Electrical fitters in workshops and light factories need to feed single machines from busbar trunking that is already on the wall. They need a plug-in tap-off box that takes three phases, neutral and earth from an outlet and supplies one protected branch cable. One person wires it on the bench and pushes it on by hand. The machine's user must be able to see and work the breaker without opening the box, and nobody may open the box while it is plugged on. It works indoors in dust and splashes, at up to 40 °C. We expect to sell 10,000 a year at a middle price.

The trunking runs vertically past the outlet. Its edges are 163 mm apart and 7.5 mm thick, flush with the outlet's flat face. Beside them 20 mm is free, behind them 45 mm, and 5 mm inward. The bars are 3 mm thick at 22 mm centres, from the left PE, N, L1, L2, L3, the four live ones centred on the trunking, with front edges 3 mm behind the face. Two guide sockets, 14.4 mm wide and 60 mm deep, lie 88 mm apart, 30 mm above the bar row and centred on the trunking. The breaker is a standard four-pole C16 (DIN 43880, IEC 60715 foot). The cable enters by an M25 gland from either side.

| Target | Limit |
|---|---|
| Rating, IEC 61439-6 | 400 V, 16 A, 50 Hz, 6 kA |
| Size on the trunking, closed, without the gland | 200 wide, 210 high, 140 mm out from the outlet |
| Mass without cable | 1.25 kg |
| Push to plug on, no tools | 150 N |
| Straight pull held | 200 N |
| Effort to free each fastening | 40 N |
| Earth makes before phases | 3 mm, at worst tilt |
| Enclosure | IP54 |
| Clearance / creepage | 5.5 / 6.3 mm |
| Finger force to reach the breaker's handle | 25 N |
| Plastics that hold live parts | 125 °C ball pressure |

---

## What the box has to survive

Three loads size the structure:

- **Pull.** 200 N straight off the trunking is 100 N on each of two fastenings.
- **Push.** As the phase forks open on their bars, they push back on whatever holds them. A leg pressing with 12 N on a flare of 20°, at a friction of 0.35 (19°), gives 12 x tan 39° ≈ 10 N. Six legs give about 60 N, and the neutral and earth legs add 11 N of friction. I design for 75 N.
- **Seal load.** Foam at 30 kPa pushes the box off the outlet for its whole life.

The electrical order matters as much: earth first, then neutral, then phases, even if the fitter holds the box crooked.

## Choosing the layout

| Choice | Taken | Alternative | Why it loses |
|---|---|---|---|
| Housing | moulded plastic | 1 mm sheet steel | 0.116 m² x 7.85 kg/m² = 0.91 kg. With 0.49 kg of breaker and rail parts that is 1.40 kg, over the limit, and it needs bonding |
| Breaker's place | 35 mm above centre | centred | even in a box 210 mm high, 59 mm is left below it for the gland and the fitter's wiring; raised, there is 84 mm in a box of 190 mm |
| Cover screws | driven from the rear | driven from the front | a front screw can be undone with the bars live |
| Hold on the trunking | two separate snap straps | straps moulded on the base | one broken strap would scrap the whole base |
| Contacts | one-piece spring forks | copper blades with steel springs | several pieces per pole, where one strip carries 16 A |

The base is 52 mm deep and the cover adds 20. The cover screws stand 75 mm either side of centre, in front of trunking that reaches 81.5 mm, so the trunking itself covers their heads.

Raising the breaker leaves only 13.9 mm above it. The factory therefore puts in the upper leads with the rail 20 mm below its place, where about 34 mm is free.

## Forks that meet the bars in order

Each fork is silver-plated phosphor bronze, 12 mm wide. The legs pinch to a 0.4 mm gap and a 3 mm bar opens each by 1.3 mm. Counting the bend of the bridge, the force is F = EIδ/(L³/3 + bL²/2). With L = 21.8 mm, b = 11.8 mm, I = 0.51 mm⁴ and E = 110 GPa that is about 12 N for a phase leg. The neutral leg gives about 7.5 N.

The earth fork reaches 10 mm further. In 0.8 mm strip it would press with under 5 N, so it is 1 mm thick and gives about 8.5 N.

Earth and L3 stand 88 mm apart, so a 10 mm lead survives atan(10/88) = 6.5° of tilt. Two 14 mm guide pins hold the box far closer than that. Where the phases part, about 28 mm of full shank is still in the sockets. The play, draft included, allows (0.69 + 1.19)/2/28, or about 1.9°. Earth then still leads by 7 mm and neutral by nearly 2 mm.

The pins' full shanks run 45 mm back, 5 mm further than the longest shroud. They sit above the bar row, so the box can't go on upside down.

Each fork stands in its own shroud with a 4.4 mm slit, funnelled to 6.6 mm at the mouth, too narrow for a 12 mm finger. The fork's own mouth is 6.4 mm wide, so a bar that passes the slit finds the fork.

## Keeping 400 V apart inside

A retainer holds all five forks down and forms four ducts, one for each unfused live lead, until the leads are past the rail. A slotted rib in the base grips each live lead behind its receptacle. The leads are 2.5 mm² copper. The bronze tabs are 6.3 x 0.8, or 5 mm², and keep 3.7 mm² beside the detent hole. Bronze conducts only about a seventh as well as copper, so that short neck is the tightest place, and its heating has to be measured.

Earth is bolted: fork, ring lug, spring washer and M4 screw into a trapped steel nut, with no plastic in the stack to creep.

## Straps that snap on and let go by hand

Each strap is 48 x 3 mm with two low ribs (I ≈ 145 mm⁴) and carries a square tooth that laps the trunking's edge by 2.6 mm. The ramp behind the tooth spreads the strap as the box goes on.

- **Release**, lifting the flared end 66 mm from the root with the tooth at 38 mm: F = 6EIδ/(a²(3L − a)) ≈ 22 N with E = 2.25 GPa. The root sees 22 x 66/72 ≈ 20 MPa.
- **Pull**: 100 N acts 5.9 mm inside the strap's middle and tends to lift the tooth. It lifts ML²/2EI ≈ 1.3 mm. With the seal's 30 N on top it lifts 1.7 mm, which leaves 0.9 mm of lap. The tooth's face then leans about 5°, so a friction above 0.09 must keep it from sliding off.
- **For good**: 2,020 mm² of rear foam x 30 kPa = 61 N, or 30 N a strap.

A lifted tooth comes to rest on the trunking's edge, so one person frees the sides in turn and then draws the box off with both hands.

## Sealing every opening

The rear rim stops on the outlet and limits the 5 mm foam to 38% squeeze. When the foam has pushed the box back onto its teeth, about 30% remains. The cover's 4 mm cord is pressed 1.3 mm by the base's tongue until the screw bosses meet. O-rings seal the strap spigots and the cover screws. The gland holes stay closed by a 0.7 mm web until they are knocked out.

## Seeing and reaching the breaker

The breaker's nose stands in a 72.4 x 46 opening under a smoked, hinged hood. Two cheeks and two saddles in the base line it up. The hood turns 146° on a 2.5 mm steel pin.

Its foam pushes with 908 mm² x 30 kPa = 27 N, so the catch holds about 14 N. The catch is a see-saw: pressing its lever toward the hood swings the hook off a barb, and two ribs stop the lever before the post is overbent. I estimate 16 to 20 N at that stop.

## Materials and processes

| Piece | Material | Process | What it asks of the shape |
|---|---|---|---|
| Base | PC V0 | injection moulding, two slides | 1° draft, cored bosses; PC for the ball-pressure test |
| Cover | PC-ABS V0 | injection moulding, slides | 2.5 mm wall, slides for hinge bores and barb |
| Window | smoked PC V0 | injection moulding, polished | 2° draft on the hood |
| Side clamps (2) | PC-ABS V0 | injection moulding, no slides | tooth cored from inside |
| Retainer | PA6-GF30 V0 | injection moulding | flat parting face, thin ribs |
| Contacts (5) | phosphor bronze, silver-plated | progressive stamping | inner radii of twice the thickness |
| Window and rear gaskets | closed-cell foam | die cutting | webs of 3 mm or more |

Breaker, rail, earth terminal, end stops, cord, O-rings, hinge pin, lug and fasteners are bought.

## Putting it together

1. Earth nut, then the contacts with their leads; press the leads into their grips.
2. Bolt the earth lug and screw down the retainer.
3. Fit O-rings and both clamps, screwed from inside with a ball-end bit.
4. Load the rail, lay it in low, tighten the ferrules, slide it up and screw it down.
5. Fit cord, window gasket, window and pin to the cover. Lay four O-rings on the base's screw holes and close the box with four screws from behind.
6. Stick on the rear gasket; test continuity, insulation and fit.

## Check against the brief

| Target | Verdict |
|---|---|
| 400 V, 16 A, 6 kA | to be tested; leads sized for 16 A, breaker rated 6 kA |
| 200 x 210 x 140 mm | met: 182 over the clamps (about 195 with both lifted), 190 high, 125 out |
| 1.25 kg | not shown yet: about 1.13 kg with leads, but 0.4 kg of that is an assumed breaker; the one chosen must stay under 0.52 kg |
| 150 N to plug on | to be tested: foam 61 + forks 36 + clamps about 30 ≈ 130 N; dry bars could bring it to the limit |
| 200 N pull | to be tested: in a straight pull with the seal's load added, the straps' bending leaves 0.9 mm of lap, but give at their roots, 0.2 mm of play in the sockets and creep under the seal's load can use it up. These must be worked out first, and the roots stiffened or the teeth deepened if they do; each spigot carries 65 N on 28 mm², about 2 MPa |
| 40 N to free each side | met: about 22 N, or 27 N with the seal's 30 N rubbing on the tooth at a friction of 0.35; about 32 N on the second side if it then holds the seal's whole 61 N |
| Earth 3 mm ahead | met: about 7 mm at worst tilt |
| IP54 | to be tested |
| 5.5 / 6.3 mm | to be measured on first samples |
| 25 N at the hood | to be tested: 16 to 20 N estimated |
| 125 °C ball pressure | to be tested on base and retainer |
| Not openable when plugged on | met: the trunking covers the screws' heads |
| 40 °C surroundings | to be tested: about 8 W lost, 20 K rise estimated. At some 60 °C inside, a breaker calibrated at 30 °C carries less than 16 A; check its maker's derating, and if it falls short, the box must shed more heat or take a breaker calibrated higher |
| 10,000 a year, middle price | processes suit the number; not costed |

Weak spots I accept:


- **Formed threads in the cover.** They should bear about ten openings.
- **Free-swinging hood.** It has no return spring, so the user must close it to keep IP54.

Two I don't accept:

- **No outward stop on the clamps.** 60 N at the end gives 60 x 66/72 = 55 MPa, about yield. A clamp can be replaced from inside, but a bent one may no longer hold the box. The base needs a stop just beyond the 6.5 mm of lift that frees the tooth; it isn't in the model yet.
- **No interlock.** Nothing forces the breaker off before the box is drawn, so that rests on instruction, and forks that part under load draw an arc close to the fitter's hands. This need is missed: before release the box needs a lock, proved on samples, that lets it neither onto nor off the trunking while the breaker is on. Still to be worked out are how the handle's position gets from under the hood to the outlet, 89 mm behind it, past the live leads and without a leak; what the lock grips there, as both straps lift freely; and what force it must bear when a fitter pulls or pushes with the breaker on. The model below still lacks it.

design.py (build123d, millimetres) builds the pieces and their assembly, and ends with product, the parts list, where each made piece names the folder of its shop programs. Its other words: bodies: what moves as one, the first standing still; joins: how the copies of a body hold; joints: a tree, each at 0 in the pose drawn; after: joints that move first; holds_by: the pair that keeps a setting, or hand, or load; stops: copies that meet at the end of a range; order: each copy with the way it comes from, and how far; show: about six seconds of the product at work; stands: false if it is held, hung or bolted down; mounted: what a wall, door or bench holds; window: a spring in windows of both bodies; part_of: the larger machine; limbs: a latch, tab or flap that bends as part of its piece; yearly: how many are made in a year; spec: the ratings, loads, sizes and flows of such a product; tools: tool points with their payload; harnesses: wires and cables with their ends, holds and runs, cut to length.

FILE: design.py
"""Plug-in tap-off box for busbar trunking: 16 A, 400 V, 3P + N + PE, IP54.

Pieces are drawn in the box's frame: X across the trunking, Y along it (up), Z forward from the rear face.
"""
from math import asin, cos, radians, sin, tan

from build123d import *


# Housing
WIDTH, HEIGHT, CORNER = 170, 190, 8.5
DRAFT, FINE_DRAFT, SLIDE_DRAFT = 1, 0.5, 2
SLOPE = tan(radians(DRAFT))
BASE_DEPTH, BASE_WALL, BASE_INSET = 52, 3, 0.5
RELIEF_W, RELIEF_H, RELIEF_DEPTH = 17, 9, 3
NOTCH_W, NOTCH_DEPTH = 18, 1  # in the middle of the upper and lower rear edge
KNOCKOUT_D, KNOCKOUT_Y, KNOCKOUT_Z = 25.3, -45, 21.5  # for an M25 x 1.5 gland, IEC 62444
KNOCKOUT_SINK, KNOCKOUT_WEB = 1.2, 0.7
COVER_DEPTH, COVER_WALL, RIM_DEPTH, STEP = 20, 2.5, 10, 5
FRONT = BASE_DEPTH + COVER_DEPTH
SKIRT, SEAM_GAP, TONGUE = 1.4, 0.3, 1.9  # tongue and groove
GROOVE_DEPTH = RIM_DEPTH - COVER_WALL
SPONGE_D, SPONGE_SQUEEZE = 4, 1.3  # a cord, pressed into the groove
CORNERS = [(i, j) for i in (-1, 1) for j in (-1, 1)]
COVER_SCREWS = [(75 * i, 85 * j) for i, j in CORNERS]  # from the rear, so that only an unplugged box opens
SCREW_D, COVER_PILOT, BASE_PILOT, CLEARANCE, BOSS_D, WELL_W, WELL_R = 4, 3.3, 3.5, 4.5, 8.4, 13, 3.5
CLAMP_SCREW, SHORT_SCREW, COVER_SCREW = (3, 8), (SCREW_D, 10), (SCREW_D, 16)
# An O-ring between base and cover seals each cover screw's hole, and grips its thread so that both stay in the opened base
KEEPER_CORD, KEEPER_SEAT_D, KEEPER_SEAT_DEPTH, CLOSE_BORE, PILOT_LEAD = 1.2, 7.1, 0.9, 4.3, 3

# Window; heights count from the cover's face
WINDOW_Y = 35
GASKET_T, SQUEEZE = 3, 1
SEAT_W, SEAT_H, SEAT_R, SEAT_TOP = 104, 66, 8, 6
OPENING_W, OPENING_H, COLLAR_TOP = 72.4, 46, 10  # four modules, DIN 43880
FLANGE_LIP, FLANGE_UNDER, FLANGE_TOP = SEAT_TOP + 0.5, SEAT_TOP + GASKET_T - SQUEEZE, 10.5
HOOD_W, HOOD_H, HOOD_R, HOOD_TOP, HOOD_WALL, HOOD_DRAFT = 96, 58, 5, 50, 2, 2
HINGE_X, KNUCKLE_D, KNUCKLE_L, LUG_D, LUG_T, HINGE_PLAY = -59.5, 6, 30, 7.5, 5, 0.25
PIN_D, PIN_L, KNURL_D, LUG_BORE, KNUCKLE_BORE = 2.5, 40, 2.8, 2.6, 2.65  # its knurled end bites into the upper lug
OPEN_ANGLE = 146
CATCH_W, CATCH_T, CATCH_GAP, CATCH_FOOT, CATCH_BRIDGE, CATCH_TOP = 20, 1.5, 2.6, 0.8, 24, 37  # see-saw catch on a springy post
ARM_W, ARM_T, BUFFER_X, BUFFER_Y, BUFFER_TOP = 30, 2.5, 51.3, 13.4, 35  # its stiff arm, and two ribs that stop its lever
BARB_W, CATCH_EYE_W, BARB_UNDER, BARB_GRIP, BARB_RAKE, CATCH_ANGLE = 8, 13, 3, 0.9, 15, 5.5  # the eye allows 2.5 of sag, the hinge gives 1
CATCH_X, CATCH_ROOT = SEAT_W / 2 + CATCH_GAP, SEAT_W / 2 + 1

# Side clamps
CLAMP_Y, CLAMP_Z, CLAMP_W, STRAP_T, HEEL = 5, 38, 48, 3, 1.2
CLAMP_NOSE, CLAMP_BEVEL, CLAMP_KNEE, CLAMP_END, CLAMP_FLARE = -12, -2, 69, 77, 25
CLAMP_ROOT, ROOT_TAPER = 11, 5.5  # the pad thins gently into the strap
RIB_FROM, RIB_TO, RIB_Y, RIB_W, RIB_H = 14, 48, 17.5, 4, 1.5
TOOTH_AT, TOOTH_H, TOOTH_LAND, TOOTH_RIB, CLAMP_ANGLE = 49, 4.5, 6, 2, 5.2
SPIGOT_D, SPIGOT_YS, CLAMP_PAD, WASHER_T = 6.5, (-13, 13), 4.5, 0.8
CORD, RING_SEAT_D, RING_SEAT_DEPTH = 1.5, 10.2, 1.2  # an O-ring round each spigot
STRAP_TOP = HEEL + STRAP_T
FLARE_RISE = (CLAMP_END - CLAMP_KNEE) * tan(radians(CLAMP_FLARE))

# Plug face for bars 3 thick at 22 centres
BAR_PITCH, ROW_Y = 22, -10
LIVE_XS = [(k - 1.5) * BAR_PITCH for k in range(4)]  # N, L1, L2, L3
EARTH_X = LIVE_XS[0] - BAR_PITCH
EARTH_LEAD, NEUTRAL_LEAD = 10, 4
GUIDES = [(2 * i * BAR_PITCH, CLAMP_Y + 15) for i in (-1, 1)]
GUIDE_D, GUIDE_L, GUIDE_POINT, GUIDE_RIB = 14, 56, 11, 2  # run in the outlet's sockets of 14.4 before any shroud arrives
POCKET_W, POCKET_H, POCKET_WALL, SHROUD_L, SHROUD_POINT, BAR_SLOT = 14, 13.4, 2.1, 30, 3.5, 4.4
SEAL_W, SEAL_H, SEAL_R, SEAL_T, SEAL_RIB, SEAL_RIM = 146, 68, 9, 5, 1.5, 3.1
STRIP_T, EARTH_T, FORK_BACK, FORK_FLOAT = 0.8, 1, 6.3, 0.1
CONTACT_Z, EARTH_Z, POCKET_TOP = FORK_BACK - STRIP_T, FORK_BACK - EARTH_T, FORK_BACK + FORK_FLOAT
FORKS = [(EARTH_X, EARTH_LEAD, EARTH_Z), (LIVE_XS[0], NEUTRAL_LEAD, CONTACT_Z), *[(x, 0, CONTACT_Z) for x in LIVE_XS[1:]]]  # place, lead, seat
FORK_W, FORK_SPAN, FORK_GAP, FORK_LEG, FORK_TIP, FORK_FLARE = 12, 11, 0.2, 22.5, 9, 20
BEND_RATIO = 2  # inner radius to thickness
TAB_W, TAB_L, TAIL_L, DETENT_D, DETENT_BACK = 6.3, 12, 3, 1.7, 4.5  # quick-connect tab 6.3 x 0.8, IEC 61210
EYE_AT, EYE_W, EYE_D = 15, 9, 4.3
RING_D, RING_T, RING_REACH, BARREL_D = 8, 1.6, 14, 4.2  # the earth lead's M4 ring lug
NUT_AF, NUT_T = 7, 3.2  # ISO 4032 M4: the earth screw clamps metal only
EARTH_SCREW = (EARTH_X, ROW_Y + EYE_AT)
LEAD_Z, GRIP_Y, GRIP_SLOT = 6.5, ROW_Y + 36, 3.4  # a slotted rib grips each live lead behind its receptacle
RETAINER_Z, RETAINER_T, RETAINER_H, APRON_H, FIN, FIN_Y, SKIRT_Y = 11, 2, 23, 65, 1.5, 3.5, -11
RETAINER_SCREWS = [(EARTH_X - 15, ROW_Y), (LIVE_XS[-1] + 18, ROW_Y)]

# Top-hat rail TH35 x 7.5, IEC 60715, and what sits on it
RAIL_L, RAIL_W, RAIL_H, RAIL_T, RAIL_R, TROUGH, RAIL_Z = 146, 35, 7.5, 1, 0.8, 27, 13.2
SLOT_L, SLOT_W = 15, 5.3
SLOT_XS = [(k - 2.5) * 25 for k in range(6)]
RAIL_SCREWS = [(SLOT_XS[0], WINDOW_Y), (SLOT_XS[-1], WINDOW_Y)]
FOOT = 5.5
DEVICE_Z = RAIL_Z + RAIL_H - FOOT
POLE, BREAKER_H, NOSE_H, SHOULDER, NOSE, MOUTH_Z, MOUTH_DEPTH = 17.8, 85, 45, 44 + FOOT, 68 + FOOT, 30, 12  # the mouths take a comb's pin, or a ferrule and most of its collar
FERRULE_L, FERRULE_LIFT, LEAD_TURN = 8, 1.5, 11.5  # a terminal's cage lifts the sleeve; the lead turns this far above the device
POLE_XS = [(k - 1.5) * POLE for k in range(4)]
TOGGLE_D, TOGGLE_W, TOGGLE_Y, TOGGLE_Z, TOGGLE_THROW = 10, 8, -6, NOSE - 3, 70
TERMINAL_W, TERMINAL_H, TERMINAL_MOUTH_Z, STOP_W = 6.2, 47.7, 23, 6
CHEEK_W, CRADLE_T, CRADLE_H = 8, 2.4, 4
BAY_W = 72  # four poles of up to 18, DIN 43880; the cheeks' draft gives the play
CHEEKS = [(i * (BAY_W + CHEEK_W) / 2, WINDOW_Y + BREAKER_H / 2 - 2) for i in (-1, 1)]
TERMINAL_X = -2 * POLE - TERMINAL_W / 2
STOP_XS = (TERMINAL_X - (TERMINAL_W + STOP_W) / 2, 2 * POLE + STOP_W / 2)

UP = (Align.CENTER, Align.CENTER, Align.MIN)
CUT = Mode.SUBTRACT


def block(w, h, r, z0, z1, at=((0, 0),), draft=DRAFT, edge=0):
    """Rounded blocks, w x h at z0, that narrow by their draft toward z1, where the edge may be rounded."""
    with BuildPart() as part:
        with BuildSketch():
            Circle(r) if w == 2 * r else RectangleRounded(w, h, r) if r else Rectangle(w, h)
        extrude(amount=abs(z1 - z0), taper=draft)
        if edge:
            fillet(part.edges().group_by(Axis.Z)[-1], edge)
    return [Pos(x, y, z0) * Rot(0 if z1 > z0 else 180, 0, 0) * part.part for x, y in at]


def post(d, z0, z1, at=((0, 0),), draft=FINE_DRAFT, edge=0):
    return block(d, d, d / 2, z0, z1, at, draft, edge)


def outline(inset, w=WIDTH, h=HEIGHT, r=CORNER):
    return w - 2 * inset, h - 2 * inset, r - inset


def seat_outline(inset):
    return outline(inset, SEAT_W, SEAT_H, SEAT_R)


def hood_outline(inset):
    return outline(inset, HOOD_W, HOOD_H, HOOD_R)


def seal_outline(inset):
    return outline(inset, SEAL_W, SEAL_H, SEAL_R)


def sides(y, z):
    """Places on the base's left and right wall: X rearward, Z outward."""
    x = WIDTH / 2 - BASE_INSET - (BASE_DEPTH - z) * SLOPE
    return [Pos(0, y, z) * Rot(0, 0, turn) * Pos(x, 0, 0) * Rot(0, 90 + DRAFT, 0) for turn in (180, 0)]


def reliefs(grow=0):
    at = [(i * WIDTH / 2, j * HEIGHT / 2) for i, j in CORNERS]
    return block(*outline(-grow, 2 * RELIEF_W, 2 * RELIEF_H, 2), 0, RELIEF_DEPTH + grow, at, draft=3)


def columns(d, r, z0, z1):
    """Columns round the cover screws, run out square into the corners."""
    at = [(x + i * d / 2, y + j * d / 2) for (x, y), (i, j) in zip(COVER_SCREWS, CORNERS)]
    return block(2 * d, 2 * d, r, z0, z1, at, FINE_DRAFT)


def side_cuts(reach=1):
    """For each side wall: the knockout's recess, break ring and drill point, and the holes and O-ring seats for the clamp's spigots."""
    r, deep = KNOCKOUT_D / 2, BASE_WALL - KNOCKOUT_WEB
    with BuildPart() as knockout:
        with BuildSketch(Plane.XZ):
            Polygon((0, reach), (0, -KNOCKOUT_SINK - 0.7), (1.5, -KNOCKOUT_SINK), (r - 1.4, -KNOCKOUT_SINK), (r - 1, -deep), (r, -deep), (r + (deep + reach) * tan(radians(SLIDE_DRAFT)), reach), align=None)
        revolve(axis=Axis.Z)
    flare, spigots = 2 * reach * tan(radians(SLIDE_DRAFT)), [(0, y) for y in SPIGOT_YS]
    holes = post(SPIGOT_D + 0.6 + flare, reach, -CLAMP_PAD - 0.5, spigots, SLIDE_DRAFT) + post(RING_SEAT_D + flare, reach, -RING_SEAT_DEPTH, spigots, SLIDE_DRAFT)
    return [[low * knockout.part, *[high * hole for hole in holes]] for low, high in zip(sides(KNOCKOUT_Y, KNOCKOUT_Z), sides(CLAMP_Y, CLAMP_Z))]


def prong(section, length, point, angle, at):
    """Shanks that stand out of the rear face and end in a tapered point."""
    shank = length - point
    return block(*section, 0, -shank, at, FINE_DRAFT) + block(*outline(shank * tan(radians(FINE_DRAFT)), *section), -shank, -length, at, angle)


def pockets():
    return [block(POCKET_W, POCKET_H, 0, POCKET_TOP, SHROUD_POINT - SHROUD_L - lead, [(x, ROW_Y)], FINE_DRAFT)[0] for x, lead, _ in FORKS]


def make_base():
    inner = BASE_INSET + BASE_WALL
    shroud = POCKET_W + 2 * POCKET_WALL, POCKET_H + 2 * POCKET_WALL, 3
    with BuildPart() as room:
        add(block(*outline(inner), BASE_DEPTH, BASE_WALL, edge=1))
        add(columns(WELL_W + 4, WELL_R + 2, 0, BASE_DEPTH) + reliefs(COVER_WALL), mode=CUT)
        with Locations(*sides(CLAMP_Y, CLAMP_Z)):  # pads behind the clamps
            with BuildSketch(Plane.XY, mode=Mode.PRIVATE) as pad:
                Polygon((-7, -20), (CLAMP_Z, -21), (CLAMP_Z, 21), (-7, 20), align=None)
            add(extrude(pad.sketch, -CLAMP_PAD, mode=Mode.PRIVATE), mode=CUT)
    with BuildPart() as tongue:
        top = BASE_DEPTH + GROOVE_DEPTH - SPONGE_D + SPONGE_SQUEEZE
        add(block(*outline(inner - TONGUE), BASE_DEPTH, top))
        add(block(*outline(inner - (top - BASE_DEPTH) * SLOPE), top, BASE_DEPTH), mode=CUT)
    with BuildPart() as guides:  # pointed, cross-ribbed and off centre: the box goes on square, and not reversed
        add(prong((GUIDE_D, GUIDE_D, GUIDE_D / 2), GUIDE_L, GUIDE_POINT, 22, GUIDES))
        flutes = [(x + i * (GUIDE_D + GUIDE_RIB) / 2, y + j * (GUIDE_D + GUIDE_RIB) / 2) for x, y in GUIDES for i, j in CORNERS]
        add(block(GUIDE_D, GUIDE_D, 0.8, -GUIDE_L, 0, flutes, FINE_DRAFT), mode=CUT)
    with BuildPart() as base:
        add(block(*outline(BASE_INSET), BASE_DEPTH, 0, edge=1))
        add(reliefs() + block(NOTCH_W, 2 * RELIEF_H, 2, 0, NOTCH_DEPTH, [(0, j * HEIGHT / 2) for j in (-1, 1)], draft=3), mode=CUT)
        # rear rim with the gasket's groove
        add(block(*seal_outline(-SEAL_RIB - 0.3), 0, -SEAL_RIM, [(0, CLAMP_Y)]))
        add(block(*seal_outline(-0.3), -SEAL_RIM, 0, [(0, CLAMP_Y)]), mode=CUT)
        add(block(*seal_outline(SEAL_T + 0.3), 0, -SEAL_RIM, [(0, CLAMP_Y)]))
        add(block(*seal_outline(SEAL_T + SEAL_RIB + 0.3), -SEAL_RIM, 0, [(0, CLAMP_Y)]), mode=CUT)
        add(room.part, mode=CUT)
        add(tongue.part)
        add(sum(side_cuts(), []), mode=CUT)
        # wells for the cover screws
        add(block(WELL_W, WELL_W, WELL_R, 0, BASE_DEPTH - BASE_WALL, COVER_SCREWS, FINE_DRAFT), mode=CUT)
        add(post(CLOSE_BORE, BASE_DEPTH, BASE_DEPTH - BASE_WALL, COVER_SCREWS, draft=0), mode=CUT)
        add(post(KEEPER_SEAT_D, BASE_DEPTH, BASE_DEPTH - KEEPER_SEAT_DEPTH, COVER_SCREWS), mode=CUT)
        # trap for the earth nut, with a blind hole for the screw's tip
        add(block(12, 14, 3, BASE_WALL, EARTH_Z, [EARTH_SCREW]) + post(BOSS_D, 0, 0.2 - SEAL_RIM, [EARTH_SCREW], edge=1))
        with BuildSketch(Plane.XY.offset(EARTH_Z)):
            with Locations(EARTH_SCREW):
                RegularPolygon(NUT_AF / 2 + 0.15, 6, major_radius=False)
        extrude(amount=-NUT_T - 0.2, taper=FINE_DRAFT, mode=CUT)
        add(post(CLEARANCE, EARTH_Z, -1.2, [EARTH_SCREW]), mode=CUT)
        # shrouds, slit and funnelled for the bars, and collars, notched for each contact's tab and tail
        for x, lead, seat in FORKS:
            at, length, across = [(x, ROW_Y)], SHROUD_L + lead, shroud[1] + 2
            add(prong(shroud, length, SHROUD_POINT, 30, at) + block(*shroud, BASE_WALL, POCKET_TOP, at))
            add(block(BAR_SLOT, across, 0, -length, -SEAL_RIM, at, FINE_DRAFT) + block(BAR_SLOT + 2.2, across, 0, -length, 2 - length, at, 30), mode=CUT)
            add(block(TAB_W + 0.4, across, 0, POCKET_TOP, seat, at), mode=CUT)
        add(pockets(), mode=CUT)
        add(guides.part)
        grips = [(x, GRIP_Y) for x in LIVE_XS]
        add(block(10, 2, 0, BASE_WALL, RETAINER_Z - 0.3, grips))
        add(block(GRIP_SLOT, 8, 0, RETAINER_Z, LEAD_Z - GRIP_SLOT / 2, grips, FINE_DRAFT, edge=1.5), mode=CUT)
        # saddles locate the rail's trough, and two cheeks the breaker, behind the cover's opening
        add(block(CRADLE_T, TROUGH + 6, 1, BASE_WALL, RAIL_Z + CRADLE_H, RAIL_SCREWS, FINE_DRAFT))
        add(block(2 * CRADLE_T, TROUGH + 0.25, 0, RAIL_Z + CRADLE_H, RAIL_Z, RAIL_SCREWS, FINE_DRAFT), mode=CUT)
        add(block(CHEEK_W, CRADLE_T, 1, BASE_WALL, DEVICE_Z + CRADLE_H, CHEEKS, FINE_DRAFT, edge=0.6))
        # bosses for the rail and the retainer
        for at, top in ((RAIL_SCREWS, RAIL_Z), (RETAINER_SCREWS, RETAINER_Z)):
            add(post(BOSS_D, BASE_WALL, top, at))
            add(post(BASE_PILOT, top, 2.4, at), mode=CUT)
    return base.part


def barb():
    """The window's keeper on the right of the seat, with a lead-in, raked to let go under the gasket's load."""
    root, tip = SEAT_W / 2 - 1, CATCH_X + BARB_GRIP
    under = [(x, BARB_UNDER + (x - CATCH_X) * tan(radians(BARB_RAKE))) for x in (root, tip)]
    with BuildPart() as part:
        with BuildSketch(Plane.XZ):
            Polygon(*under, (tip, BARB_UNDER + 0.7), (tip - 1.4, SEAT_TOP), (root, SEAT_TOP), align=None)
        extrude(amount=BARB_W / 2, both=True)
    return part.part


def hinge_bores(bore):
    return [Pos(HINGE_X, 0, FLANGE_LIP) * Rot(turn, 0, 0) * bore for turn in (90, -90)]


def lug_bores(reach=PIN_L):
    return hinge_bores(*post(LUG_BORE, KNUCKLE_L / 2 - 1, reach, draft=0))


def knuckle_bores(reach=KNUCKLE_L):
    """The running bore: parallel, so that the knuckle bears at both ends."""
    return hinge_bores(*post(KNUCKLE_BORE, reach, 0, draft=0))


def make_cover():
    window, under = [(0, WINDOW_Y)], COVER_DEPTH - COVER_WALL
    lug_top, lug_y = FLANGE_LIP + LUG_D / 2, (KNUCKLE_L + LUG_T) / 2 + HINGE_PLAY
    with BuildPart() as lugs:
        with BuildSketch(Plane.XZ) as side:
            left, right = HINGE_X - LUG_D / 2, -SEAT_W / 2
            Polygon((left - 0.2, 0), (right + 1, 0), (right + 1, SEAT_TOP), (right - 0.8, SEAT_TOP), (right - 2, lug_top), (left, lug_top), align=None)
            fillet(side.vertices().group_by(Axis.Y)[-1].sort_by(Axis.X)[0], LUG_D / 2)
        extrude(amount=PIN_L, both=True)
        add(Part(block(30, LUG_T, 0, 0, lug_top + 1, [(HINGE_X, -lug_y), (HINGE_X, lug_y)], FINE_DRAFT)), mode=Mode.INTERSECT)
        add(lug_bores(), mode=CUT)
    with BuildPart() as room:
        add(block(*outline(STEP + COVER_WALL - 0.2), SEAM_GAP, under, edge=0.5))
        add(columns(BOSS_D, BOSS_D / 2, under, 0), mode=CUT)
    with BuildPart() as cover:
        add(block(*outline(0), SEAM_GAP, RIM_DEPTH, edge=2.5))
        add(block(*outline(SKIRT), SEAM_GAP, GROOVE_DEPTH), mode=CUT)
        # the stepped front; its wall runs on down as the groove's inner lip
        add(block(*outline(STEP), GROOVE_DEPTH, COVER_DEPTH, edge=2) + block(*outline(STEP), GROOVE_DEPTH, SEAM_GAP))
        add(room.part, mode=CUT)
        # window seat, collar and device opening
        add(block(*seat_outline(0), COVER_DEPTH, COVER_DEPTH + SEAT_TOP, window))
        add(block(OPENING_W + 2 * COVER_WALL, OPENING_H + 2 * COVER_WALL, 2.5, COVER_DEPTH + SEAT_TOP, COVER_DEPTH + COLLAR_TOP, window, edge=1))
        add(block(*seat_outline(COVER_WALL), under, under + SEAT_TOP, window), mode=CUT)
        add(block(OPENING_W, OPENING_H, 0.5, COVER_DEPTH + COLLAR_TOP, under, window, FINE_DRAFT), mode=CUT)
        add(block(OPENING_W + 2, OPENING_H + 2, 1.5, under + SEAT_TOP, under + SEAT_TOP + 2, window, 30), mode=CUT)  # lead-in for the breaker's nose
        with Locations((0, WINDOW_Y, COVER_DEPTH)):
            add([lugs.part, barb()])
        # screw bosses: they meet the base's columns and limit the gasket's squeeze
        add(post(BOSS_D + 0.4, SEAM_GAP, 0, [(x + 0.4 * i, y + 0.4 * j) for (x, y), (i, j) in zip(COVER_SCREWS, CORNERS)]))
        add(post(COVER_PILOT, 0, under - 1, COVER_SCREWS) + post(CLOSE_BORE, 0, PILOT_LEAD, COVER_SCREWS), mode=CUT)
    return cover.part


def catch_eye(reach=5):
    """The opening in the catch's arm that takes the barb."""
    return block(reach, CATCH_EYE_W, 0, BARB_UNDER, SEAT_TOP + 1, [(CATCH_X - 1 + reach / 2, 0)], draft=0)


def catch_widths(top):
    """The drafted bounds of the catch's post and of its wider arm."""
    return block(20, CATCH_W, 0, 0, top, [(CATCH_X, 0)])[0] + block(20, ARM_W, 0, 0, top, [(CATCH_ROOT + 10, 0)])


def make_window():
    with BuildPart() as catch:  # pressing the lever toward the hood swings the arm off the barb
        with BuildSketch(Plane.XZ) as side:
            x0, x1, x2, x3 = SEAT_W / 2 - CATCH_T, SEAT_W / 2, CATCH_X, CATCH_X + ARM_T
            lean, roof = 0.25, CATCH_BRIDGE + 2
            Polygon((x0, FLANGE_LIP), (x1, FLANGE_LIP), (x1 + lean, CATCH_BRIDGE), (x2 - lean, CATCH_BRIDGE), (x2, CATCH_FOOT + 0.8), (x2 + 0.5, CATCH_FOOT), (x3, CATCH_FOOT),
                    (x3 - 2 * lean, CATCH_TOP), (x2 - lean, CATCH_TOP), (x2 - 2 * lean, roof), (x0 + lean, roof),
                    (x0, FLANGE_TOP + 1), (x0 - 0.6, FLANGE_TOP), (x0, FLANGE_UNDER), align=None)
            fillet(side.vertices().filter_by_position(Axis.Y, CATCH_BRIDGE, CATCH_TOP), 0.6)
        extrude(amount=CATCH_W, both=True)
        add(catch_widths(CATCH_TOP + 1), mode=Mode.INTERSECT)
        add(catch_eye(), mode=CUT)
    with BuildPart() as window:
        add(block(*seat_outline(0), FLANGE_LIP, FLANGE_TOP, edge=1.2))
        add(block(*hood_outline(0), FLANGE_UNDER, HOOD_TOP, draft=HOOD_DRAFT, edge=2.5))
        flange = window.faces().filter_by(Plane.XY).sort_by(Axis.Z)[1]
        fillet(flange.inner_wires()[0].edges(), 1)
        leaf = -SEAT_W / 2 + 1 - HINGE_X
        add(block(leaf, KNUCKLE_L, 0, FLANGE_LIP, FLANGE_LIP + 2.5, [(HINGE_X + leaf / 2, 0)], draft=0))
        add(block(6, HOOD_WALL, 0, FLANGE_UNDER, BUFFER_TOP, [(BUFFER_X - 3, y) for y in (-BUFFER_Y, BUFFER_Y)], FINE_DRAFT))
        add(block(*seat_outline(CATCH_T), FLANGE_LIP, FLANGE_UNDER), mode=CUT)
        add(block(*hood_outline(HOOD_WALL), FLANGE_UNDER, HOOD_TOP - HOOD_WALL, draft=HOOD_DRAFT, edge=0.8), mode=CUT)
        add(catch.part)
        with Locations((HINGE_X, 0, FLANGE_LIP)):
            Cylinder(KNUCKLE_D / 2, KNUCKLE_L, rotation=(90, 0, 0))
        add(knuckle_bores(), mode=CUT)
    return window.part


CLAMP_BACK = [(CLAMP_END, STRAP_TOP + FLARE_RISE), (CLAMP_KNEE, STRAP_TOP), (CLAMP_BEVEL, STRAP_TOP), (CLAMP_NOSE, 1.2)]


def make_side_clamp():
    """A snap strap. Once lifted, its tooth rests by its land on the trunking's edge, so the clamps are freed one after the other."""
    spigots = [(0, y) for y in SPIGOT_YS]
    with BuildPart() as clamp:
        with BuildSketch(Plane.XZ):
            Polygon((CLAMP_NOSE + 0.1, 0), (CLAMP_ROOT - ROOT_TAPER, 0), (CLAMP_ROOT, HEEL), (TOOTH_AT, HEEL), (TOOTH_AT + 0.05, -TOOTH_H),
                    (TOOTH_AT + TOOTH_LAND, -TOOTH_H), (CLAMP_KNEE, HEEL), (CLAMP_END - 0.1, HEEL + FLARE_RISE), *CLAMP_BACK, align=None)
        extrude(amount=CLAMP_W, both=True)
        add(block(3 * CLAMP_END, CLAMP_W, 0, STRAP_TOP + FLARE_RISE, -TOOTH_H - 1, draft=FINE_DRAFT), mode=Mode.INTERSECT)
        hollow, pitch = CLAMP_KNEE - TOOTH_AT - 2.5, (CLAMP_W - TOOTH_RIB) / 4  # the ramp is cored out between ribs
        add(block(hollow, pitch - TOOTH_RIB, 1, -TOOTH_H, HEEL, [(CLAMP_KNEE - hollow / 2, (k - 1.5) * pitch) for k in range(4)]), mode=CUT)
        add(block(RIB_TO - RIB_FROM, RIB_W, 1.9, STRAP_TOP, STRAP_TOP + RIB_H, [((RIB_FROM + RIB_TO) / 2, y) for y in (-RIB_Y, RIB_Y)], draft=10, edge=1.3))
        add(post(SPIGOT_D, 0, 0.2 - CLAMP_PAD, spigots))
        add(post(2.45, 0.2 - CLAMP_PAD, STRAP_TOP - 1, spigots), mode=CUT)
    return clamp.part


def fork_line(lead, t):
    """Middle line of a fork, from one flared tip over the bridge to the other."""
    leg, half, waist = FORK_LEG + lead, (FORK_SPAN + t) / 2, (FORK_GAP + t) / 2
    low = t / 2 - leg * cos(asin((half - waist) / leg))
    right = [(half, t / 2), (waist, low), (waist + FORK_TIP * sin(radians(FORK_FLARE)), low - FORK_TIP * cos(radians(FORK_FLARE)))]
    return [(-x, z) for x, z in right[::-1]] + right


# Right half of each terminal's outline, and the place and size of its hole
TAB_END = FORK_W / 2 + TAB_L
LIVE_TAB = [(TAB_W / 2, TAB_END - 1), (TAB_W / 2 - 1, TAB_END)]
EARTH_TAB = [(TAB_W / 2, EYE_AT - 5.5), (EYE_W / 2, EYE_AT - 4), (EYE_W / 2, EYE_AT + 2.5), (EYE_W / 2 - 2, EYE_AT + EYE_W / 2)]
LIVE_HOLE, EARTH_HOLE = (TAB_END - DETENT_BACK, DETENT_D), (EYE_AT, EYE_D)


def contact(lead, t, tab, hole_at, hole_d):
    with BuildPart() as part:
        with BuildSketch(Plane.XZ):
            with BuildLine():
                FilletPolyline(fork_line(lead, t), radius=(BEND_RATIO + 0.5) * t)
            trace(line_width=t)
        extrude(amount=FORK_W / 2, both=True)
        with BuildSketch():
            right = [(TAB_W / 2, -FORK_W / 2 - TAIL_L), *tab]
            Polygon(*right, *[(-x, y) for x, y in right[::-1]], align=None)
            with Locations((0, hole_at)):
                Circle(hole_d / 2, mode=CUT)
        extrude(amount=t)
    return part.part


def make_plug_contact():
    return contact(0, STRIP_T, LIVE_TAB, *LIVE_HOLE)


def make_neutral_contact():
    return contact(NEUTRAL_LEAD, STRIP_T, LIVE_TAB, *LIVE_HOLE)


def make_earth_contact():
    return contact(EARTH_LEAD, EARTH_T, EARTH_TAB, *EARTH_HOLE)


def make_contact_retainer():
    (left, _), (right, _) = RETAINER_SCREWS
    middle, span, floor = (left + right) / 2, right - left, BASE_WALL + 0.3 - RETAINER_Z
    with BuildPart() as retainer:
        add(block(span + 12, RETAINER_H, 3, RETAINER_T, 0, [(middle, -1)]))
        add(block(4 * BAR_PITCH + 4, APRON_H, 3, RETAINER_T, 0, [(0, APRON_H / 2)]))  # covers the live tabs, and their leads until past the rail
        add(block(span - 12, FIN, 0, 0, POCKET_TOP - RETAINER_Z, [(middle, -FIN_Y), (middle, FIN_Y)], FINE_DRAFT))  # ribs on the collars, behind the forks
        add(block(span - 12, FIN, 0, 0, floor, [(middle, SKIRT_Y)], FINE_DRAFT))  # skirt
        add(block(FIN, APRON_H - 1 - SKIRT_Y, 0, 0, floor, [(k * BAR_PITCH, (APRON_H - 1 + SKIRT_Y) / 2) for k in range(-2, 3)], FINE_DRAFT))  # phase barriers
        add(post(CLEARANCE, RETAINER_T, 0, [(left, 0), (right, 0)], draft=0), mode=CUT)
    return retainer.part


# Gaskets of soft closed-cell foam (30 kPa at a third), drawn unsqueezed: outer outline, inner outline, thickness
WINDOW_GASKET = seat_outline(2.5), hood_outline(HOOD_WALL - 0.5), GASKET_T
REAR_GASKET = seal_outline(0), seal_outline(SEAL_T + 0.1), SEAL_T


def gasket(outer, inner, thickness):
    with BuildPart() as part:
        with BuildSketch():
            RectangleRounded(*outer)
            RectangleRounded(*inner, mode=CUT)
        extrude(amount=thickness)
    return part.part


def make_window_gasket():
    return gasket(*WINDOW_GASKET)


def make_rear_gasket():
    return gasket(*REAR_GASKET)


# Bought parts
RAIL_HALF = [((TROUGH - RAIL_T) / 2, RAIL_T / 2), ((TROUGH - RAIL_T) / 2, RAIL_H - RAIL_T / 2), (RAIL_W / 2, RAIL_H - RAIL_T / 2)]
RAIL_LINE = [(-y, z) for y, z in RAIL_HALF[::-1]] + RAIL_HALF


def make_din_rail():
    with BuildPart() as rail:
        with BuildSketch(Plane.YZ):
            with BuildLine():
                FilletPolyline(RAIL_LINE, radius=RAIL_R + RAIL_T / 2)
            trace(line_width=RAIL_T)
        extrude(amount=RAIL_L / 2, both=True)
        with BuildSketch():
            with Locations([(x, 0) for x in SLOT_XS]):
                SlotOverall(SLOT_L, SLOT_W)
        extrude(amount=RAIL_T, mode=CUT)
    return rail.part


def rail_device(width, height, shoulder, nose_h, nose):
    """A stepped case with a foot for the TH35 rail."""
    with BuildPart() as case:
        Box(width, height, shoulder, align=UP)
        Box(width, nose_h, nose, align=UP)
        Box(width, RAIL_W - 3, FOOT, align=UP, mode=CUT)
        with Locations((0, 0, FOOT - RAIL_T - 0.2)):
            Box(width, RAIL_W + 0.2, RAIL_T + 0.2, align=UP, mode=CUT)
    return case.part


def make_breaker():
    with BuildPart() as breaker:
        add(rail_device(4 * POLE, BREAKER_H, SHOULDER, NOSE_H, NOSE))
        with Locations([(x, j * BREAKER_H / 2, MOUTH_Z) for x in POLE_XS for j in (-1, 1)]):
            Box(9, 2 * MOUTH_DEPTH, 8, mode=CUT)
        with Locations([(x, j * (BREAKER_H / 2 - 7), SHOULDER) for x in POLE_XS for j in (-1, 1)]):
            Hole(3.5, 6)
        with Locations([(x, TOGGLE_Y, TOGGLE_Z) for x in POLE_XS]):
            Cylinder(TOGGLE_D / 2 + 0.1, TOGGLE_W + 0.4, rotation=(0, 90, 0), mode=CUT)
    return breaker.part


def make_toggle():
    with BuildPart() as toggle:
        with Locations([(x, 0, 0) for x in POLE_XS]):
            Cylinder(TOGGLE_D / 2, TOGGLE_W, rotation=(0, 90, 0))
            Box(TOGGLE_W, 3.2, 10, align=UP)
        with Locations((0, 0, 11)):
            Box(3 * POLE + TOGGLE_W, 4.5, 4)
    return toggle.part


def make_earth_terminal():
    with BuildPart() as terminal:
        add(rail_device(TERMINAL_W, TERMINAL_H, 31.5 + FOOT, 33.4, 42 + FOOT))
        with Locations([(0, j * TERMINAL_H / 2, TERMINAL_MOUTH_Z) for j in (-1, 1)]):
            Box(5, 2 * MOUTH_DEPTH, 8, mode=CUT)
    return terminal.part


def make_end_stop():
    return rail_device(STOP_W, 44, 20, 24, 33)


def make_screw(d, length, head_h=None):
    """A blunt screw with a head 2 d across."""
    head_h = head_h or 0.65 * d
    with BuildPart() as screw:
        with BuildSketch(Plane.XZ):
            Polygon((0, -length), (0.4 * d, -length), (d / 2, 0.5 - length), (d / 2, 0), (d, 0), (d, head_h / 2), (2 * d / 3, head_h), (0, head_h), align=None)
        revolve(axis=Axis.Z)
    return screw.part


def make_earth_lug():
    with BuildPart() as lug:
        with BuildSketch():
            Circle(RING_D / 2)
            Rectangle(RING_D - 2, RING_D, align=(Align.CENTER, Align.MIN))
            Circle(EYE_D / 2, mode=CUT)
        extrude(amount=RING_T)
        with Locations((0, RING_REACH, BARREL_D / 2 + 0.1)):
            Cylinder(BARREL_D / 2, RING_D, rotation=(90, 0, 0), align=UP)
    return lug.part


def make_earth_nut():
    with BuildPart() as nut:
        with BuildSketch():
            RegularPolygon(NUT_AF / 2, 6, major_radius=False)
            Circle(SCREW_D / 2, mode=CUT)
        extrude(amount=NUT_T)
    return nut.part


def make_hinge_pin():
    with BuildPart() as pin:
        Cylinder(PIN_D / 2, PIN_L, align=UP)
        chamfer(pin.edges().sort_by(Axis.Z)[-1], 0.6)
        with BuildSketch():
            with PolarLocations(KNURL_D / 2 - 0.3, 10):
                RegularPolygon(0.3, 4)
        extrude(amount=LUG_T - 1)
    return pin.part


def make_cover_gasket():
    path = RectangleRounded(*outline((SKIRT + STEP) / 2)).wire()
    with BuildPart() as cord:
        with BuildSketch(Plane(path @ 0, z_dir=path % 0)):
            Circle(SPONGE_D / 2)
        sweep(path=path)
    return cord.part


def make_o_ring(shaft, cord):
    with BuildPart() as ring:
        Torus((shaft + cord) / 2, cord / 2)
    return ring.part


def make_round(d, length, bore):
    with BuildPart() as part:
        with BuildSketch():
            Circle(d / 2)
            Circle(bore / 2, mode=CUT)
        extrude(amount=length)
    return part.part


BOX = Pos(0, 0, HEIGHT / 2) * Rot(90, 0, 0)
CLAMPS = [BOX * side for side in sides(CLAMP_Y, CLAMP_Z)]
WINDOW = BOX * Pos(0, WINDOW_Y, FRONT)
DEVICES = BOX * Pos(0, WINDOW_Y, DEVICE_Z)

if __name__ == "__main__":
    clamp, plug_contact, end_stop = make_side_clamp(), make_plug_contact(), make_end_stop()
    clamp_screw, short_screw, cover_screw = make_screw(*CLAMP_SCREW), make_screw(*SHORT_SCREW), make_screw(*COVER_SCREW)
    clamp_washer, screw_seal, spigot_ring = make_round(11, WASHER_T, 3.7), make_o_ring(SCREW_D, KEEPER_CORD), make_o_ring(SPIGOT_D, CORD)
    clamp_seats = [side * Pos(0, y, -CLAMP_PAD) * Rot(180, 0, 0) for side in CLAMPS for y in SPIGOT_YS]
    assembly = Compound(children=[
        BOX * make_base(),  # Base-1
        BOX * Pos(0, 0, BASE_DEPTH) * make_cover(),  # Cover-1
        WINDOW * make_window(),  # Window-1
        WINDOW * Pos(HINGE_X, PIN_L / 2, FLANGE_LIP) * Rot(90, 0, 0) * make_hinge_pin(),  # Hinge pin-1
        *[side * clamp for side in CLAMPS],  # Side clamp
        *[side * Pos(0, y, -RING_SEAT_DEPTH / 2) * spigot_ring for side in CLAMPS for y in SPIGOT_YS],  # Spigot O-ring
        *[seat * clamp_washer for seat in clamp_seats],  # Clamp washer
        *[seat * Pos(0, 0, WASHER_T) * clamp_screw for seat in clamp_seats],  # Clamp screw
        *[BOX * Pos(x, ROW_Y, CONTACT_Z) * plug_contact for x in LIVE_XS[1:]],  # Plug contact
        BOX * Pos(LIVE_XS[0], ROW_Y, CONTACT_Z) * make_neutral_contact(),  # Neutral contact-1
        BOX * Pos(EARTH_X, ROW_Y, EARTH_Z) * make_earth_contact(),  # Earth contact-1
        BOX * Pos(*EARTH_SCREW, EARTH_Z - NUT_T) * make_earth_nut(),  # Earth nut-1
        BOX * Pos(*EARTH_SCREW, FORK_BACK) * make_earth_lug(),  # Earth lug-1
        BOX * Pos(*EARTH_SCREW, FORK_BACK + RING_T) * make_round(9, 0.5, 4.3),  # Spring washer-1
        BOX * Pos(*EARTH_SCREW, FORK_BACK + RING_T + 0.5) * make_screw(4, 8, 3.1),  # Earth screw-1
        BOX * Pos(0, ROW_Y, RETAINER_Z) * make_contact_retainer(),  # Contact retainer-1
        *[BOX * Pos(x, y, RETAINER_Z + RETAINER_T) * short_screw for x, y in RETAINER_SCREWS],  # Retainer screw
        BOX * Pos(0, WINDOW_Y, RAIL_Z) * make_din_rail(),  # DIN rail-1
        *[BOX * Pos(x, y, RAIL_Z + RAIL_T) * short_screw for x, y in RAIL_SCREWS],  # Rail screw
        DEVICES * make_breaker(),  # Breaker-1
        DEVICES * Pos(0, TOGGLE_Y, TOGGLE_Z) * Rot(TOGGLE_THROW / 2, 0, 0) * make_toggle(),  # Breaker toggle-1
        DEVICES * Pos(TERMINAL_X, 0, 0) * make_earth_terminal(),  # Earth terminal-1
        *[DEVICES * Pos(x, 0, 0) * end_stop for x in STOP_XS],  # End stop
        BOX * Pos(0, 0, BASE_DEPTH + GROOVE_DEPTH - SPONGE_D / 2) * make_cover_gasket(),  # Cover gasket-1
        WINDOW * Pos(0, 0, SEAT_TOP) * make_window_gasket(),  # Window gasket-1
        BOX * Pos(0, CLAMP_Y, -SEAL_T) * make_rear_gasket(),  # Rear gasket-1
        *[BOX * Pos(x, y, BASE_DEPTH - KEEPER_SEAT_DEPTH / 2) * screw_seal for x, y in COVER_SCREWS],  # Screw seal
        *[BOX * Pos(x, y, BASE_DEPTH - BASE_WALL) * Rot(180, 0, 0) * cover_screw for x, y in COVER_SCREWS],  # Cover screw
    ])


def point(x, y, z, frame=BOX):
    return list((frame * Pos(x, y, z)).position)


def copies(name, count):
    return [f"{name}-{k + 1}" for k in range(count)]


FORWARD, REARWARD, UPWARD, LEFT, RIGHT = [0, -1, 0], [0, 1, 0], [0, 0, 1], [-1, 0, 0], [1, 0, 0]
GREY = "#c5c7c4 plastic"  # RAL 7035


def plastics_screw(d, length):
    return {"bought": f"thread-forming screw for plastics {d} x {length}, blunt, hexalobular socket", "material": "zinc steel", "finish": "zinc steel",
            "threads": [{"male": True, "d": d, "pitch": -0.45 * d, "from": [0, 0, 0], "to": [0, 0, -length]}]}


def clamp_steps(k):
    """A ball-end bit reaches the screws over the far wall, 8 degrees off their axis."""
    out, pair = Plane(CLAMPS[k]).z_dir, slice(2 * k, 2 * k + 2)
    return [*[{"put": put, "from": out, "travel": 20} for put in (copies("Spigot O-ring", 4)[pair], [f"Side clamp-{k + 1}"])],
            *[{"put": copies(name, 4)[pair], "from": -out, "travel": 15} for name in ("Clamp washer", "Clamp screw")]]


def lead(net, colour, start, device, x, top, mouth):
    """A lead from a contact, along the floor under the rail and round into a device's upper terminal."""
    end = {"on": device, "by": "ferrule", "at": point(x, top - MOUTH_DEPTH + FERRULE_L, mouth), "out": UPWARD}
    return {"name": f"Lead {net}", "after": "Earth lug-1", "ends": {"contact": start, "terminal": end},
            "wires": [[net, "contact.1", "terminal.1", f"2.5 mm2 {colour} 600 V", 16]]}


def live_lead(net, colour, copy, x0, x1):
    """From a fully insulated, locking receptacle, through its grip and its duct under the retainer."""
    top, mouth = WINDOW_Y + BREAKER_H / 2, DEVICE_Z + MOUTH_Z + FERRULE_LIFT
    start = {"on": copy, "by": "spade 6.3", "at": point(x0, ROW_Y + TAB_END - 1, CONTACT_Z + STRIP_T / 2), "out": UPWARD, "row": RIGHT}
    way = [point(x1, top + LEAD_TURN, z) for z in (LEAD_Z, mouth)]
    return lead(net, colour, start, "Breaker-1", x1, top, mouth) | {
        "holds": {"grip": {"by": "Base-1", "at": point(x0, GRIP_Y, LEAD_Z), "along": UPWARD}},
        "runs": [["contact", 7, "grip"], {"via": ["grip", 105, *way, "terminal"], "dressed": True}]}


def earth_lead():
    top, mouth = WINDOW_Y + TERMINAL_H / 2, DEVICE_Z + TERMINAL_MOUTH_Z + FERRULE_LIFT
    start = {"on": "Earth contact-1", "drawn": "Earth lug-1", "by": "ring M4", "at": point(EARTH_X, EARTH_SCREW[1] + RING_REACH, FORK_BACK + BARREL_D / 2), "out": UPWARD, "row": FORWARD}
    way = [point(EARTH_X, top, LEAD_Z), point((EARTH_X + TERMINAL_X) / 2, top + LEAD_TURN, (LEAD_Z + mouth) / 2)]
    return lead("PE", "green-yellow", start, "Earth terminal-1", TERMINAL_X, top, mouth) | {"runs": [["contact", 90, *way, "terminal"]]}


LIVE_CONTACTS = ["Neutral contact-1", *copies("Plug contact", 3)]
LEADS = [*map(live_lead, ("N", "L1", "L2", "L3"), ("blue", "brown", "black", "grey"), LIVE_CONTACTS, LIVE_XS, POLE_XS), earth_lead()]

product = {
    "name": "Busbar trunking tap-off box, 16 A",
    "yearly": 10000,
    "part_of": "busbar trunking",
    "stands": False,
    "mounted": ["Base-1"],  # the base bears on the trunking by its rim and hangs on the clamps' teeth
    "pieces": {
        "Base": {"folder": "base", "material": "PC V0", "finish": GREY},  # carries the live forks: ball pressure 125 C, IEC 60695-10-2
        "Cover": {"folder": "cover", "material": "PC-ABS V0", "finish": GREY},
        "Window": {"folder": "window", "material": "PC V0", "finish": "clear smoked dark grey"},
        "Side clamp": {"folder": "side_clamp", "material": "PC-ABS V0", "finish": GREY},
        "Plug contact": {"folder": "plug_contact", "material": "phosphor bronze", "finish": "silver"},
        "Neutral contact": {"folder": "neutral_contact", "material": "phosphor bronze", "finish": "silver"},
        "Earth contact": {"folder": "earth_contact", "material": "phosphor bronze", "finish": "silver"},
        "Contact retainer": {"folder": "retainer", "material": "PA6-GF30 V0", "finish": "black plastic"},
        "Window gasket": {"folder": "window_gasket", "material": "foam", "finish": "black foam"},
        "Rear gasket": {"folder": "rear_gasket", "material": "foam", "finish": "black foam"},
        "Cover gasket": {"bought": "closed-cell EPDM foam cord 4 mm, cut to 685 and joined", "material": "foam", "finish": "black foam", "grams": 3},
        "DIN rail": {"bought": "slotted top-hat rail TH35 x 7.5, IEC 60715, cut to 146", "material": "galvanised steel DX51D", "finish": "zinc steel", "grams": 48},
        "Breaker": {"bought": "circuit breaker 4-pole C16 400 V 6 kA", "material": "PA6-GF30 V0", "finish": "dark grey plastic", "grams": 400},
        "Breaker toggle": {"bought": "circuit breaker 4-pole C16 400 V 6 kA", "material": "PA6-GF30 V0", "finish": "dark grey plastic", "grams": 5},
        "Earth terminal": {"bought": "rail terminal PE 4 mm2 32 A, foot clamps and bonds the rail", "material": "PA6-GF30 V0", "finish": "green plastic", "grams": 20},
        "End stop": {"bought": "screw-clamp end stop for 35 mm rail", "material": "PA6-GF30 V0", "finish": "grey plastic", "grams": 7},
        "Hinge pin": {"bought": "knurled hinge pin for plastics 2.5 x 40, knurl 2.8", "material": "stainless steel 304", "finish": "stainless steel", "grams": 1.5},
        "Spigot O-ring": {"bought": "ORING 6.5x1.5", "material": "rubber EPDM"},
        "Clamp washer": {"bought": "large or penny washer ISO7093 M3.5, 11 x 0.8, zinc steel", "material": "zinc steel", "finish": "zinc steel", "grams": 0.5},
        "Screw seal": {"bought": "ORING 3.5x1.2", "material": "rubber EPDM"},
        "Clamp screw": plastics_screw(*CLAMP_SCREW),
        "Retainer screw": plastics_screw(*SHORT_SCREW),
        "Rail screw": plastics_screw(*SHORT_SCREW),
        "Cover screw": plastics_screw(*COVER_SCREW),
        "Earth lug": {"bought": "crimp ring lug M4 for 2.5 mm2, palm 8 x 1.6, 18 long", "material": "copper, tinned", "finish": "tin", "grams": 1.2},
        "Earth nut": {"bought": "ISO4032 M4"},
        "Spring washer": {"bought": "DIN137 M4"},
        "Earth screw": {"bought": "ISO7045 M4x8"},
    },
    "bodies": {"box": ["Base-1"], "window": ["Window-1"], "toggle": ["Breaker toggle-1"]},
    "joins": [["Hinge pin-1", "Cover-1", "press"],  # pressed in flush; it holds by its knurl
              ["Cover gasket-1", "Cover-1", "press"],
              ["Window gasket-1", "Cover-1", "glue"], ["Rear gasket-1", "Base-1", "glue"],  # self-adhesive
              *[[copy, "DIN rail-1", "clamp"] for copy in copies("End stop", 2)]],  # breaker and earth terminal also grip the rail with their own feet
    "joints": [
        {"name": "window", "type": "hinge", "on": "box", "moves": "window", "at": point(HINGE_X, 0, FLANGE_LIP, WINDOW), "axis": [0, 0, -1],
         "range": [0, OPEN_ANGLE], "after": {"catch": CATCH_ANGLE}, "holds_by": ["Window-1", "Cover-1"]},  # the catch holds it shut; open, it swings freely
        {"name": "toggle", "type": "hinge", "on": "box", "moves": "toggle", "at": point(0, TOGGLE_Y, TOGGLE_Z, DEVICES), "axis": LEFT,
         "range": [0, TOGGLE_THROW], "holds_by": ["Breaker toggle-1", "Breaker-1"]}],
    "stops": [{"joint": "window", "at": OPEN_ANGLE, "between": ["Window-1", "Cover-1"]},
              *[{"joint": "toggle", "at": end, "between": ["Breaker toggle-1", "Breaker-1"]} for end in (0, TOGGLE_THROW)]],  # stops and latch lie inside the breaker
    "limbs": [
        {"name": "catch", "of": "Window-1", "box": [[CATCH_ROOT, -CATCH_W, 0], [CATCH_X + 3, CATCH_W, CATCH_TOP + 1]],
         "at": point(CATCH_ROOT, 0, CATCH_BRIDGE + 1, WINDOW), "axis": [0, 0, -1], "range": [0, CATCH_ANGLE]},
        # The straps bend along their length; the range is what frees the tooth, and no stop ends it
        *[{"name": name, "of": f"Side clamp-{k + 1}", "box": [[CLAMP_ROOT, -CLAMP_W, -10], [CLAMP_END + 1, CLAMP_W, 10]],
           "at": point(CLAMP_ROOT, 0, HEEL + STRAP_T / 2, CLAMPS[k]), "axis": -Plane(CLAMPS[k]).y_dir, "range": [0, CLAMP_ANGLE]}
          for k, name in enumerate(("left clamp", "right clamp"))]],
    "harnesses": LEADS,
    "order": [
        {"put": ["Base-1"]},
        {"put": ["Earth nut-1"], "from": FORWARD, "travel": 70},
        *[{"put": put, "from": FORWARD, "travel": 100} for put in (
            [*LIVE_CONTACTS, "Earth contact-1"], ["Earth lug-1"], ["Spring washer-1"], ["Earth screw-1"], ["Contact retainer-1"], copies("Retainer screw", 2))],
        *clamp_steps(0), *clamp_steps(1),
        {"group": "rail", "steps": [  # the devices can also be clipped on from the front
            {"put": ["DIN rail-1"]},
            {"put": ["Breaker-1", "Breaker toggle-1"], "from": RIGHT, "travel": 120},
            {"put": ["Earth terminal-1"], "from": LEFT, "travel": 50},
            {"put": ["End stop-1"], "from": LEFT, "travel": 50},
            {"put": ["End stop-2"], "from": RIGHT, "travel": 50}]},
        # The ferrules of the pre-bent leads are put in and tightened while the rail lies 20 below its place, with 34 free above the breaker
        {"put": ["@rail"], "path": [[0, -6, 0], [0, 0, -20], [0, -64, 0]]},
        {"put": copies("Rail screw", 2), "from": FORWARD, "travel": 70},
        {"put": copies("Screw seal", 4), "from": FORWARD, "travel": 20},
        {"group": "cover", "steps": [
            {"put": ["Cover-1"]},
            {"put": ["Cover gasket-1"], "from": REARWARD, "travel": 20},
            {"put": ["Window gasket-1"], "from": FORWARD, "travel": 20},
            {"put": ["Window-1"], "from": FORWARD, "travel": 20},  # its catch snaps over the barb
            {"put": ["Hinge pin-1"], "from": UPWARD, "travel": 50}]},
        {"put": ["@cover"], "from": FORWARD, "travel": 60},
        {"put": copies("Cover screw", 4), "from": REARWARD, "travel": 80},
        {"put": ["Rear gasket-1"], "from": REARWARD, "travel": 70}],
    "show": [
        {"move": {"left clamp": CLAMP_ANGLE}, "seconds": 0.3},
        {"move": {"right clamp": CLAMP_ANGLE}, "seconds": 0.3},
        {"move": {"left clamp": 0, "right clamp": 0}, "seconds": 0.3},
        {"move": {"catch": CATCH_ANGLE}, "seconds": 0.4},
        {"move": {"window": 110}, "seconds": 1.8},
        {"move": {"toggle": TOGGLE_THROW}, "seconds": 0.8},
        {"move": {"window": 0}, "seconds": 1.8},
        {"move": {"catch": 0}, "seconds": 0.3}],
    "spec": {"volts": 400, "amps": 16, "hz": 50, "ka": 6, "watts_lost": 8, "ip": "IP54", "grams": 1120,
             "loads": [{"on": f"Side clamp-{k + 1}", "newtons": 100, "way": REARWARD, "at": point(TOOTH_AT, 0, 1.2 - TOOTH_H, side)} for k, side in enumerate(CLAMPS)]
             + [{"on": "Contact retainer-1", "newtons": 75, "way": FORWARD},
                {"in": "Cover-1", "bar": 0.02}],  # the suction of the IEC 60529 dust test, given as a pressure
             "mates": [["DIN rail-1", "DIN rail"], ["Breaker-1", "DIN foot"], ["Earth terminal-1", "DIN foot"],
                       *[["Base-1", "gland hole M25", point(0, 0, 0, BOX * side), Plane(BOX * side).z_dir] for side in sides(KNOCKOUT_Y, KNOCKOUT_Z)]],
             # Each clamp in turn is lifted onto the trunking's edge, then both hands draw the box off along its guide pins.
             # The bars may be live, with the breaker off: this size has no lock. The gland holes are knockouts, still shut
             "swap": {"pull": FORWARD, "grip": "Base-1", "release": ["left clamp", "right clamp"], "live": True, "tools": False}},
}
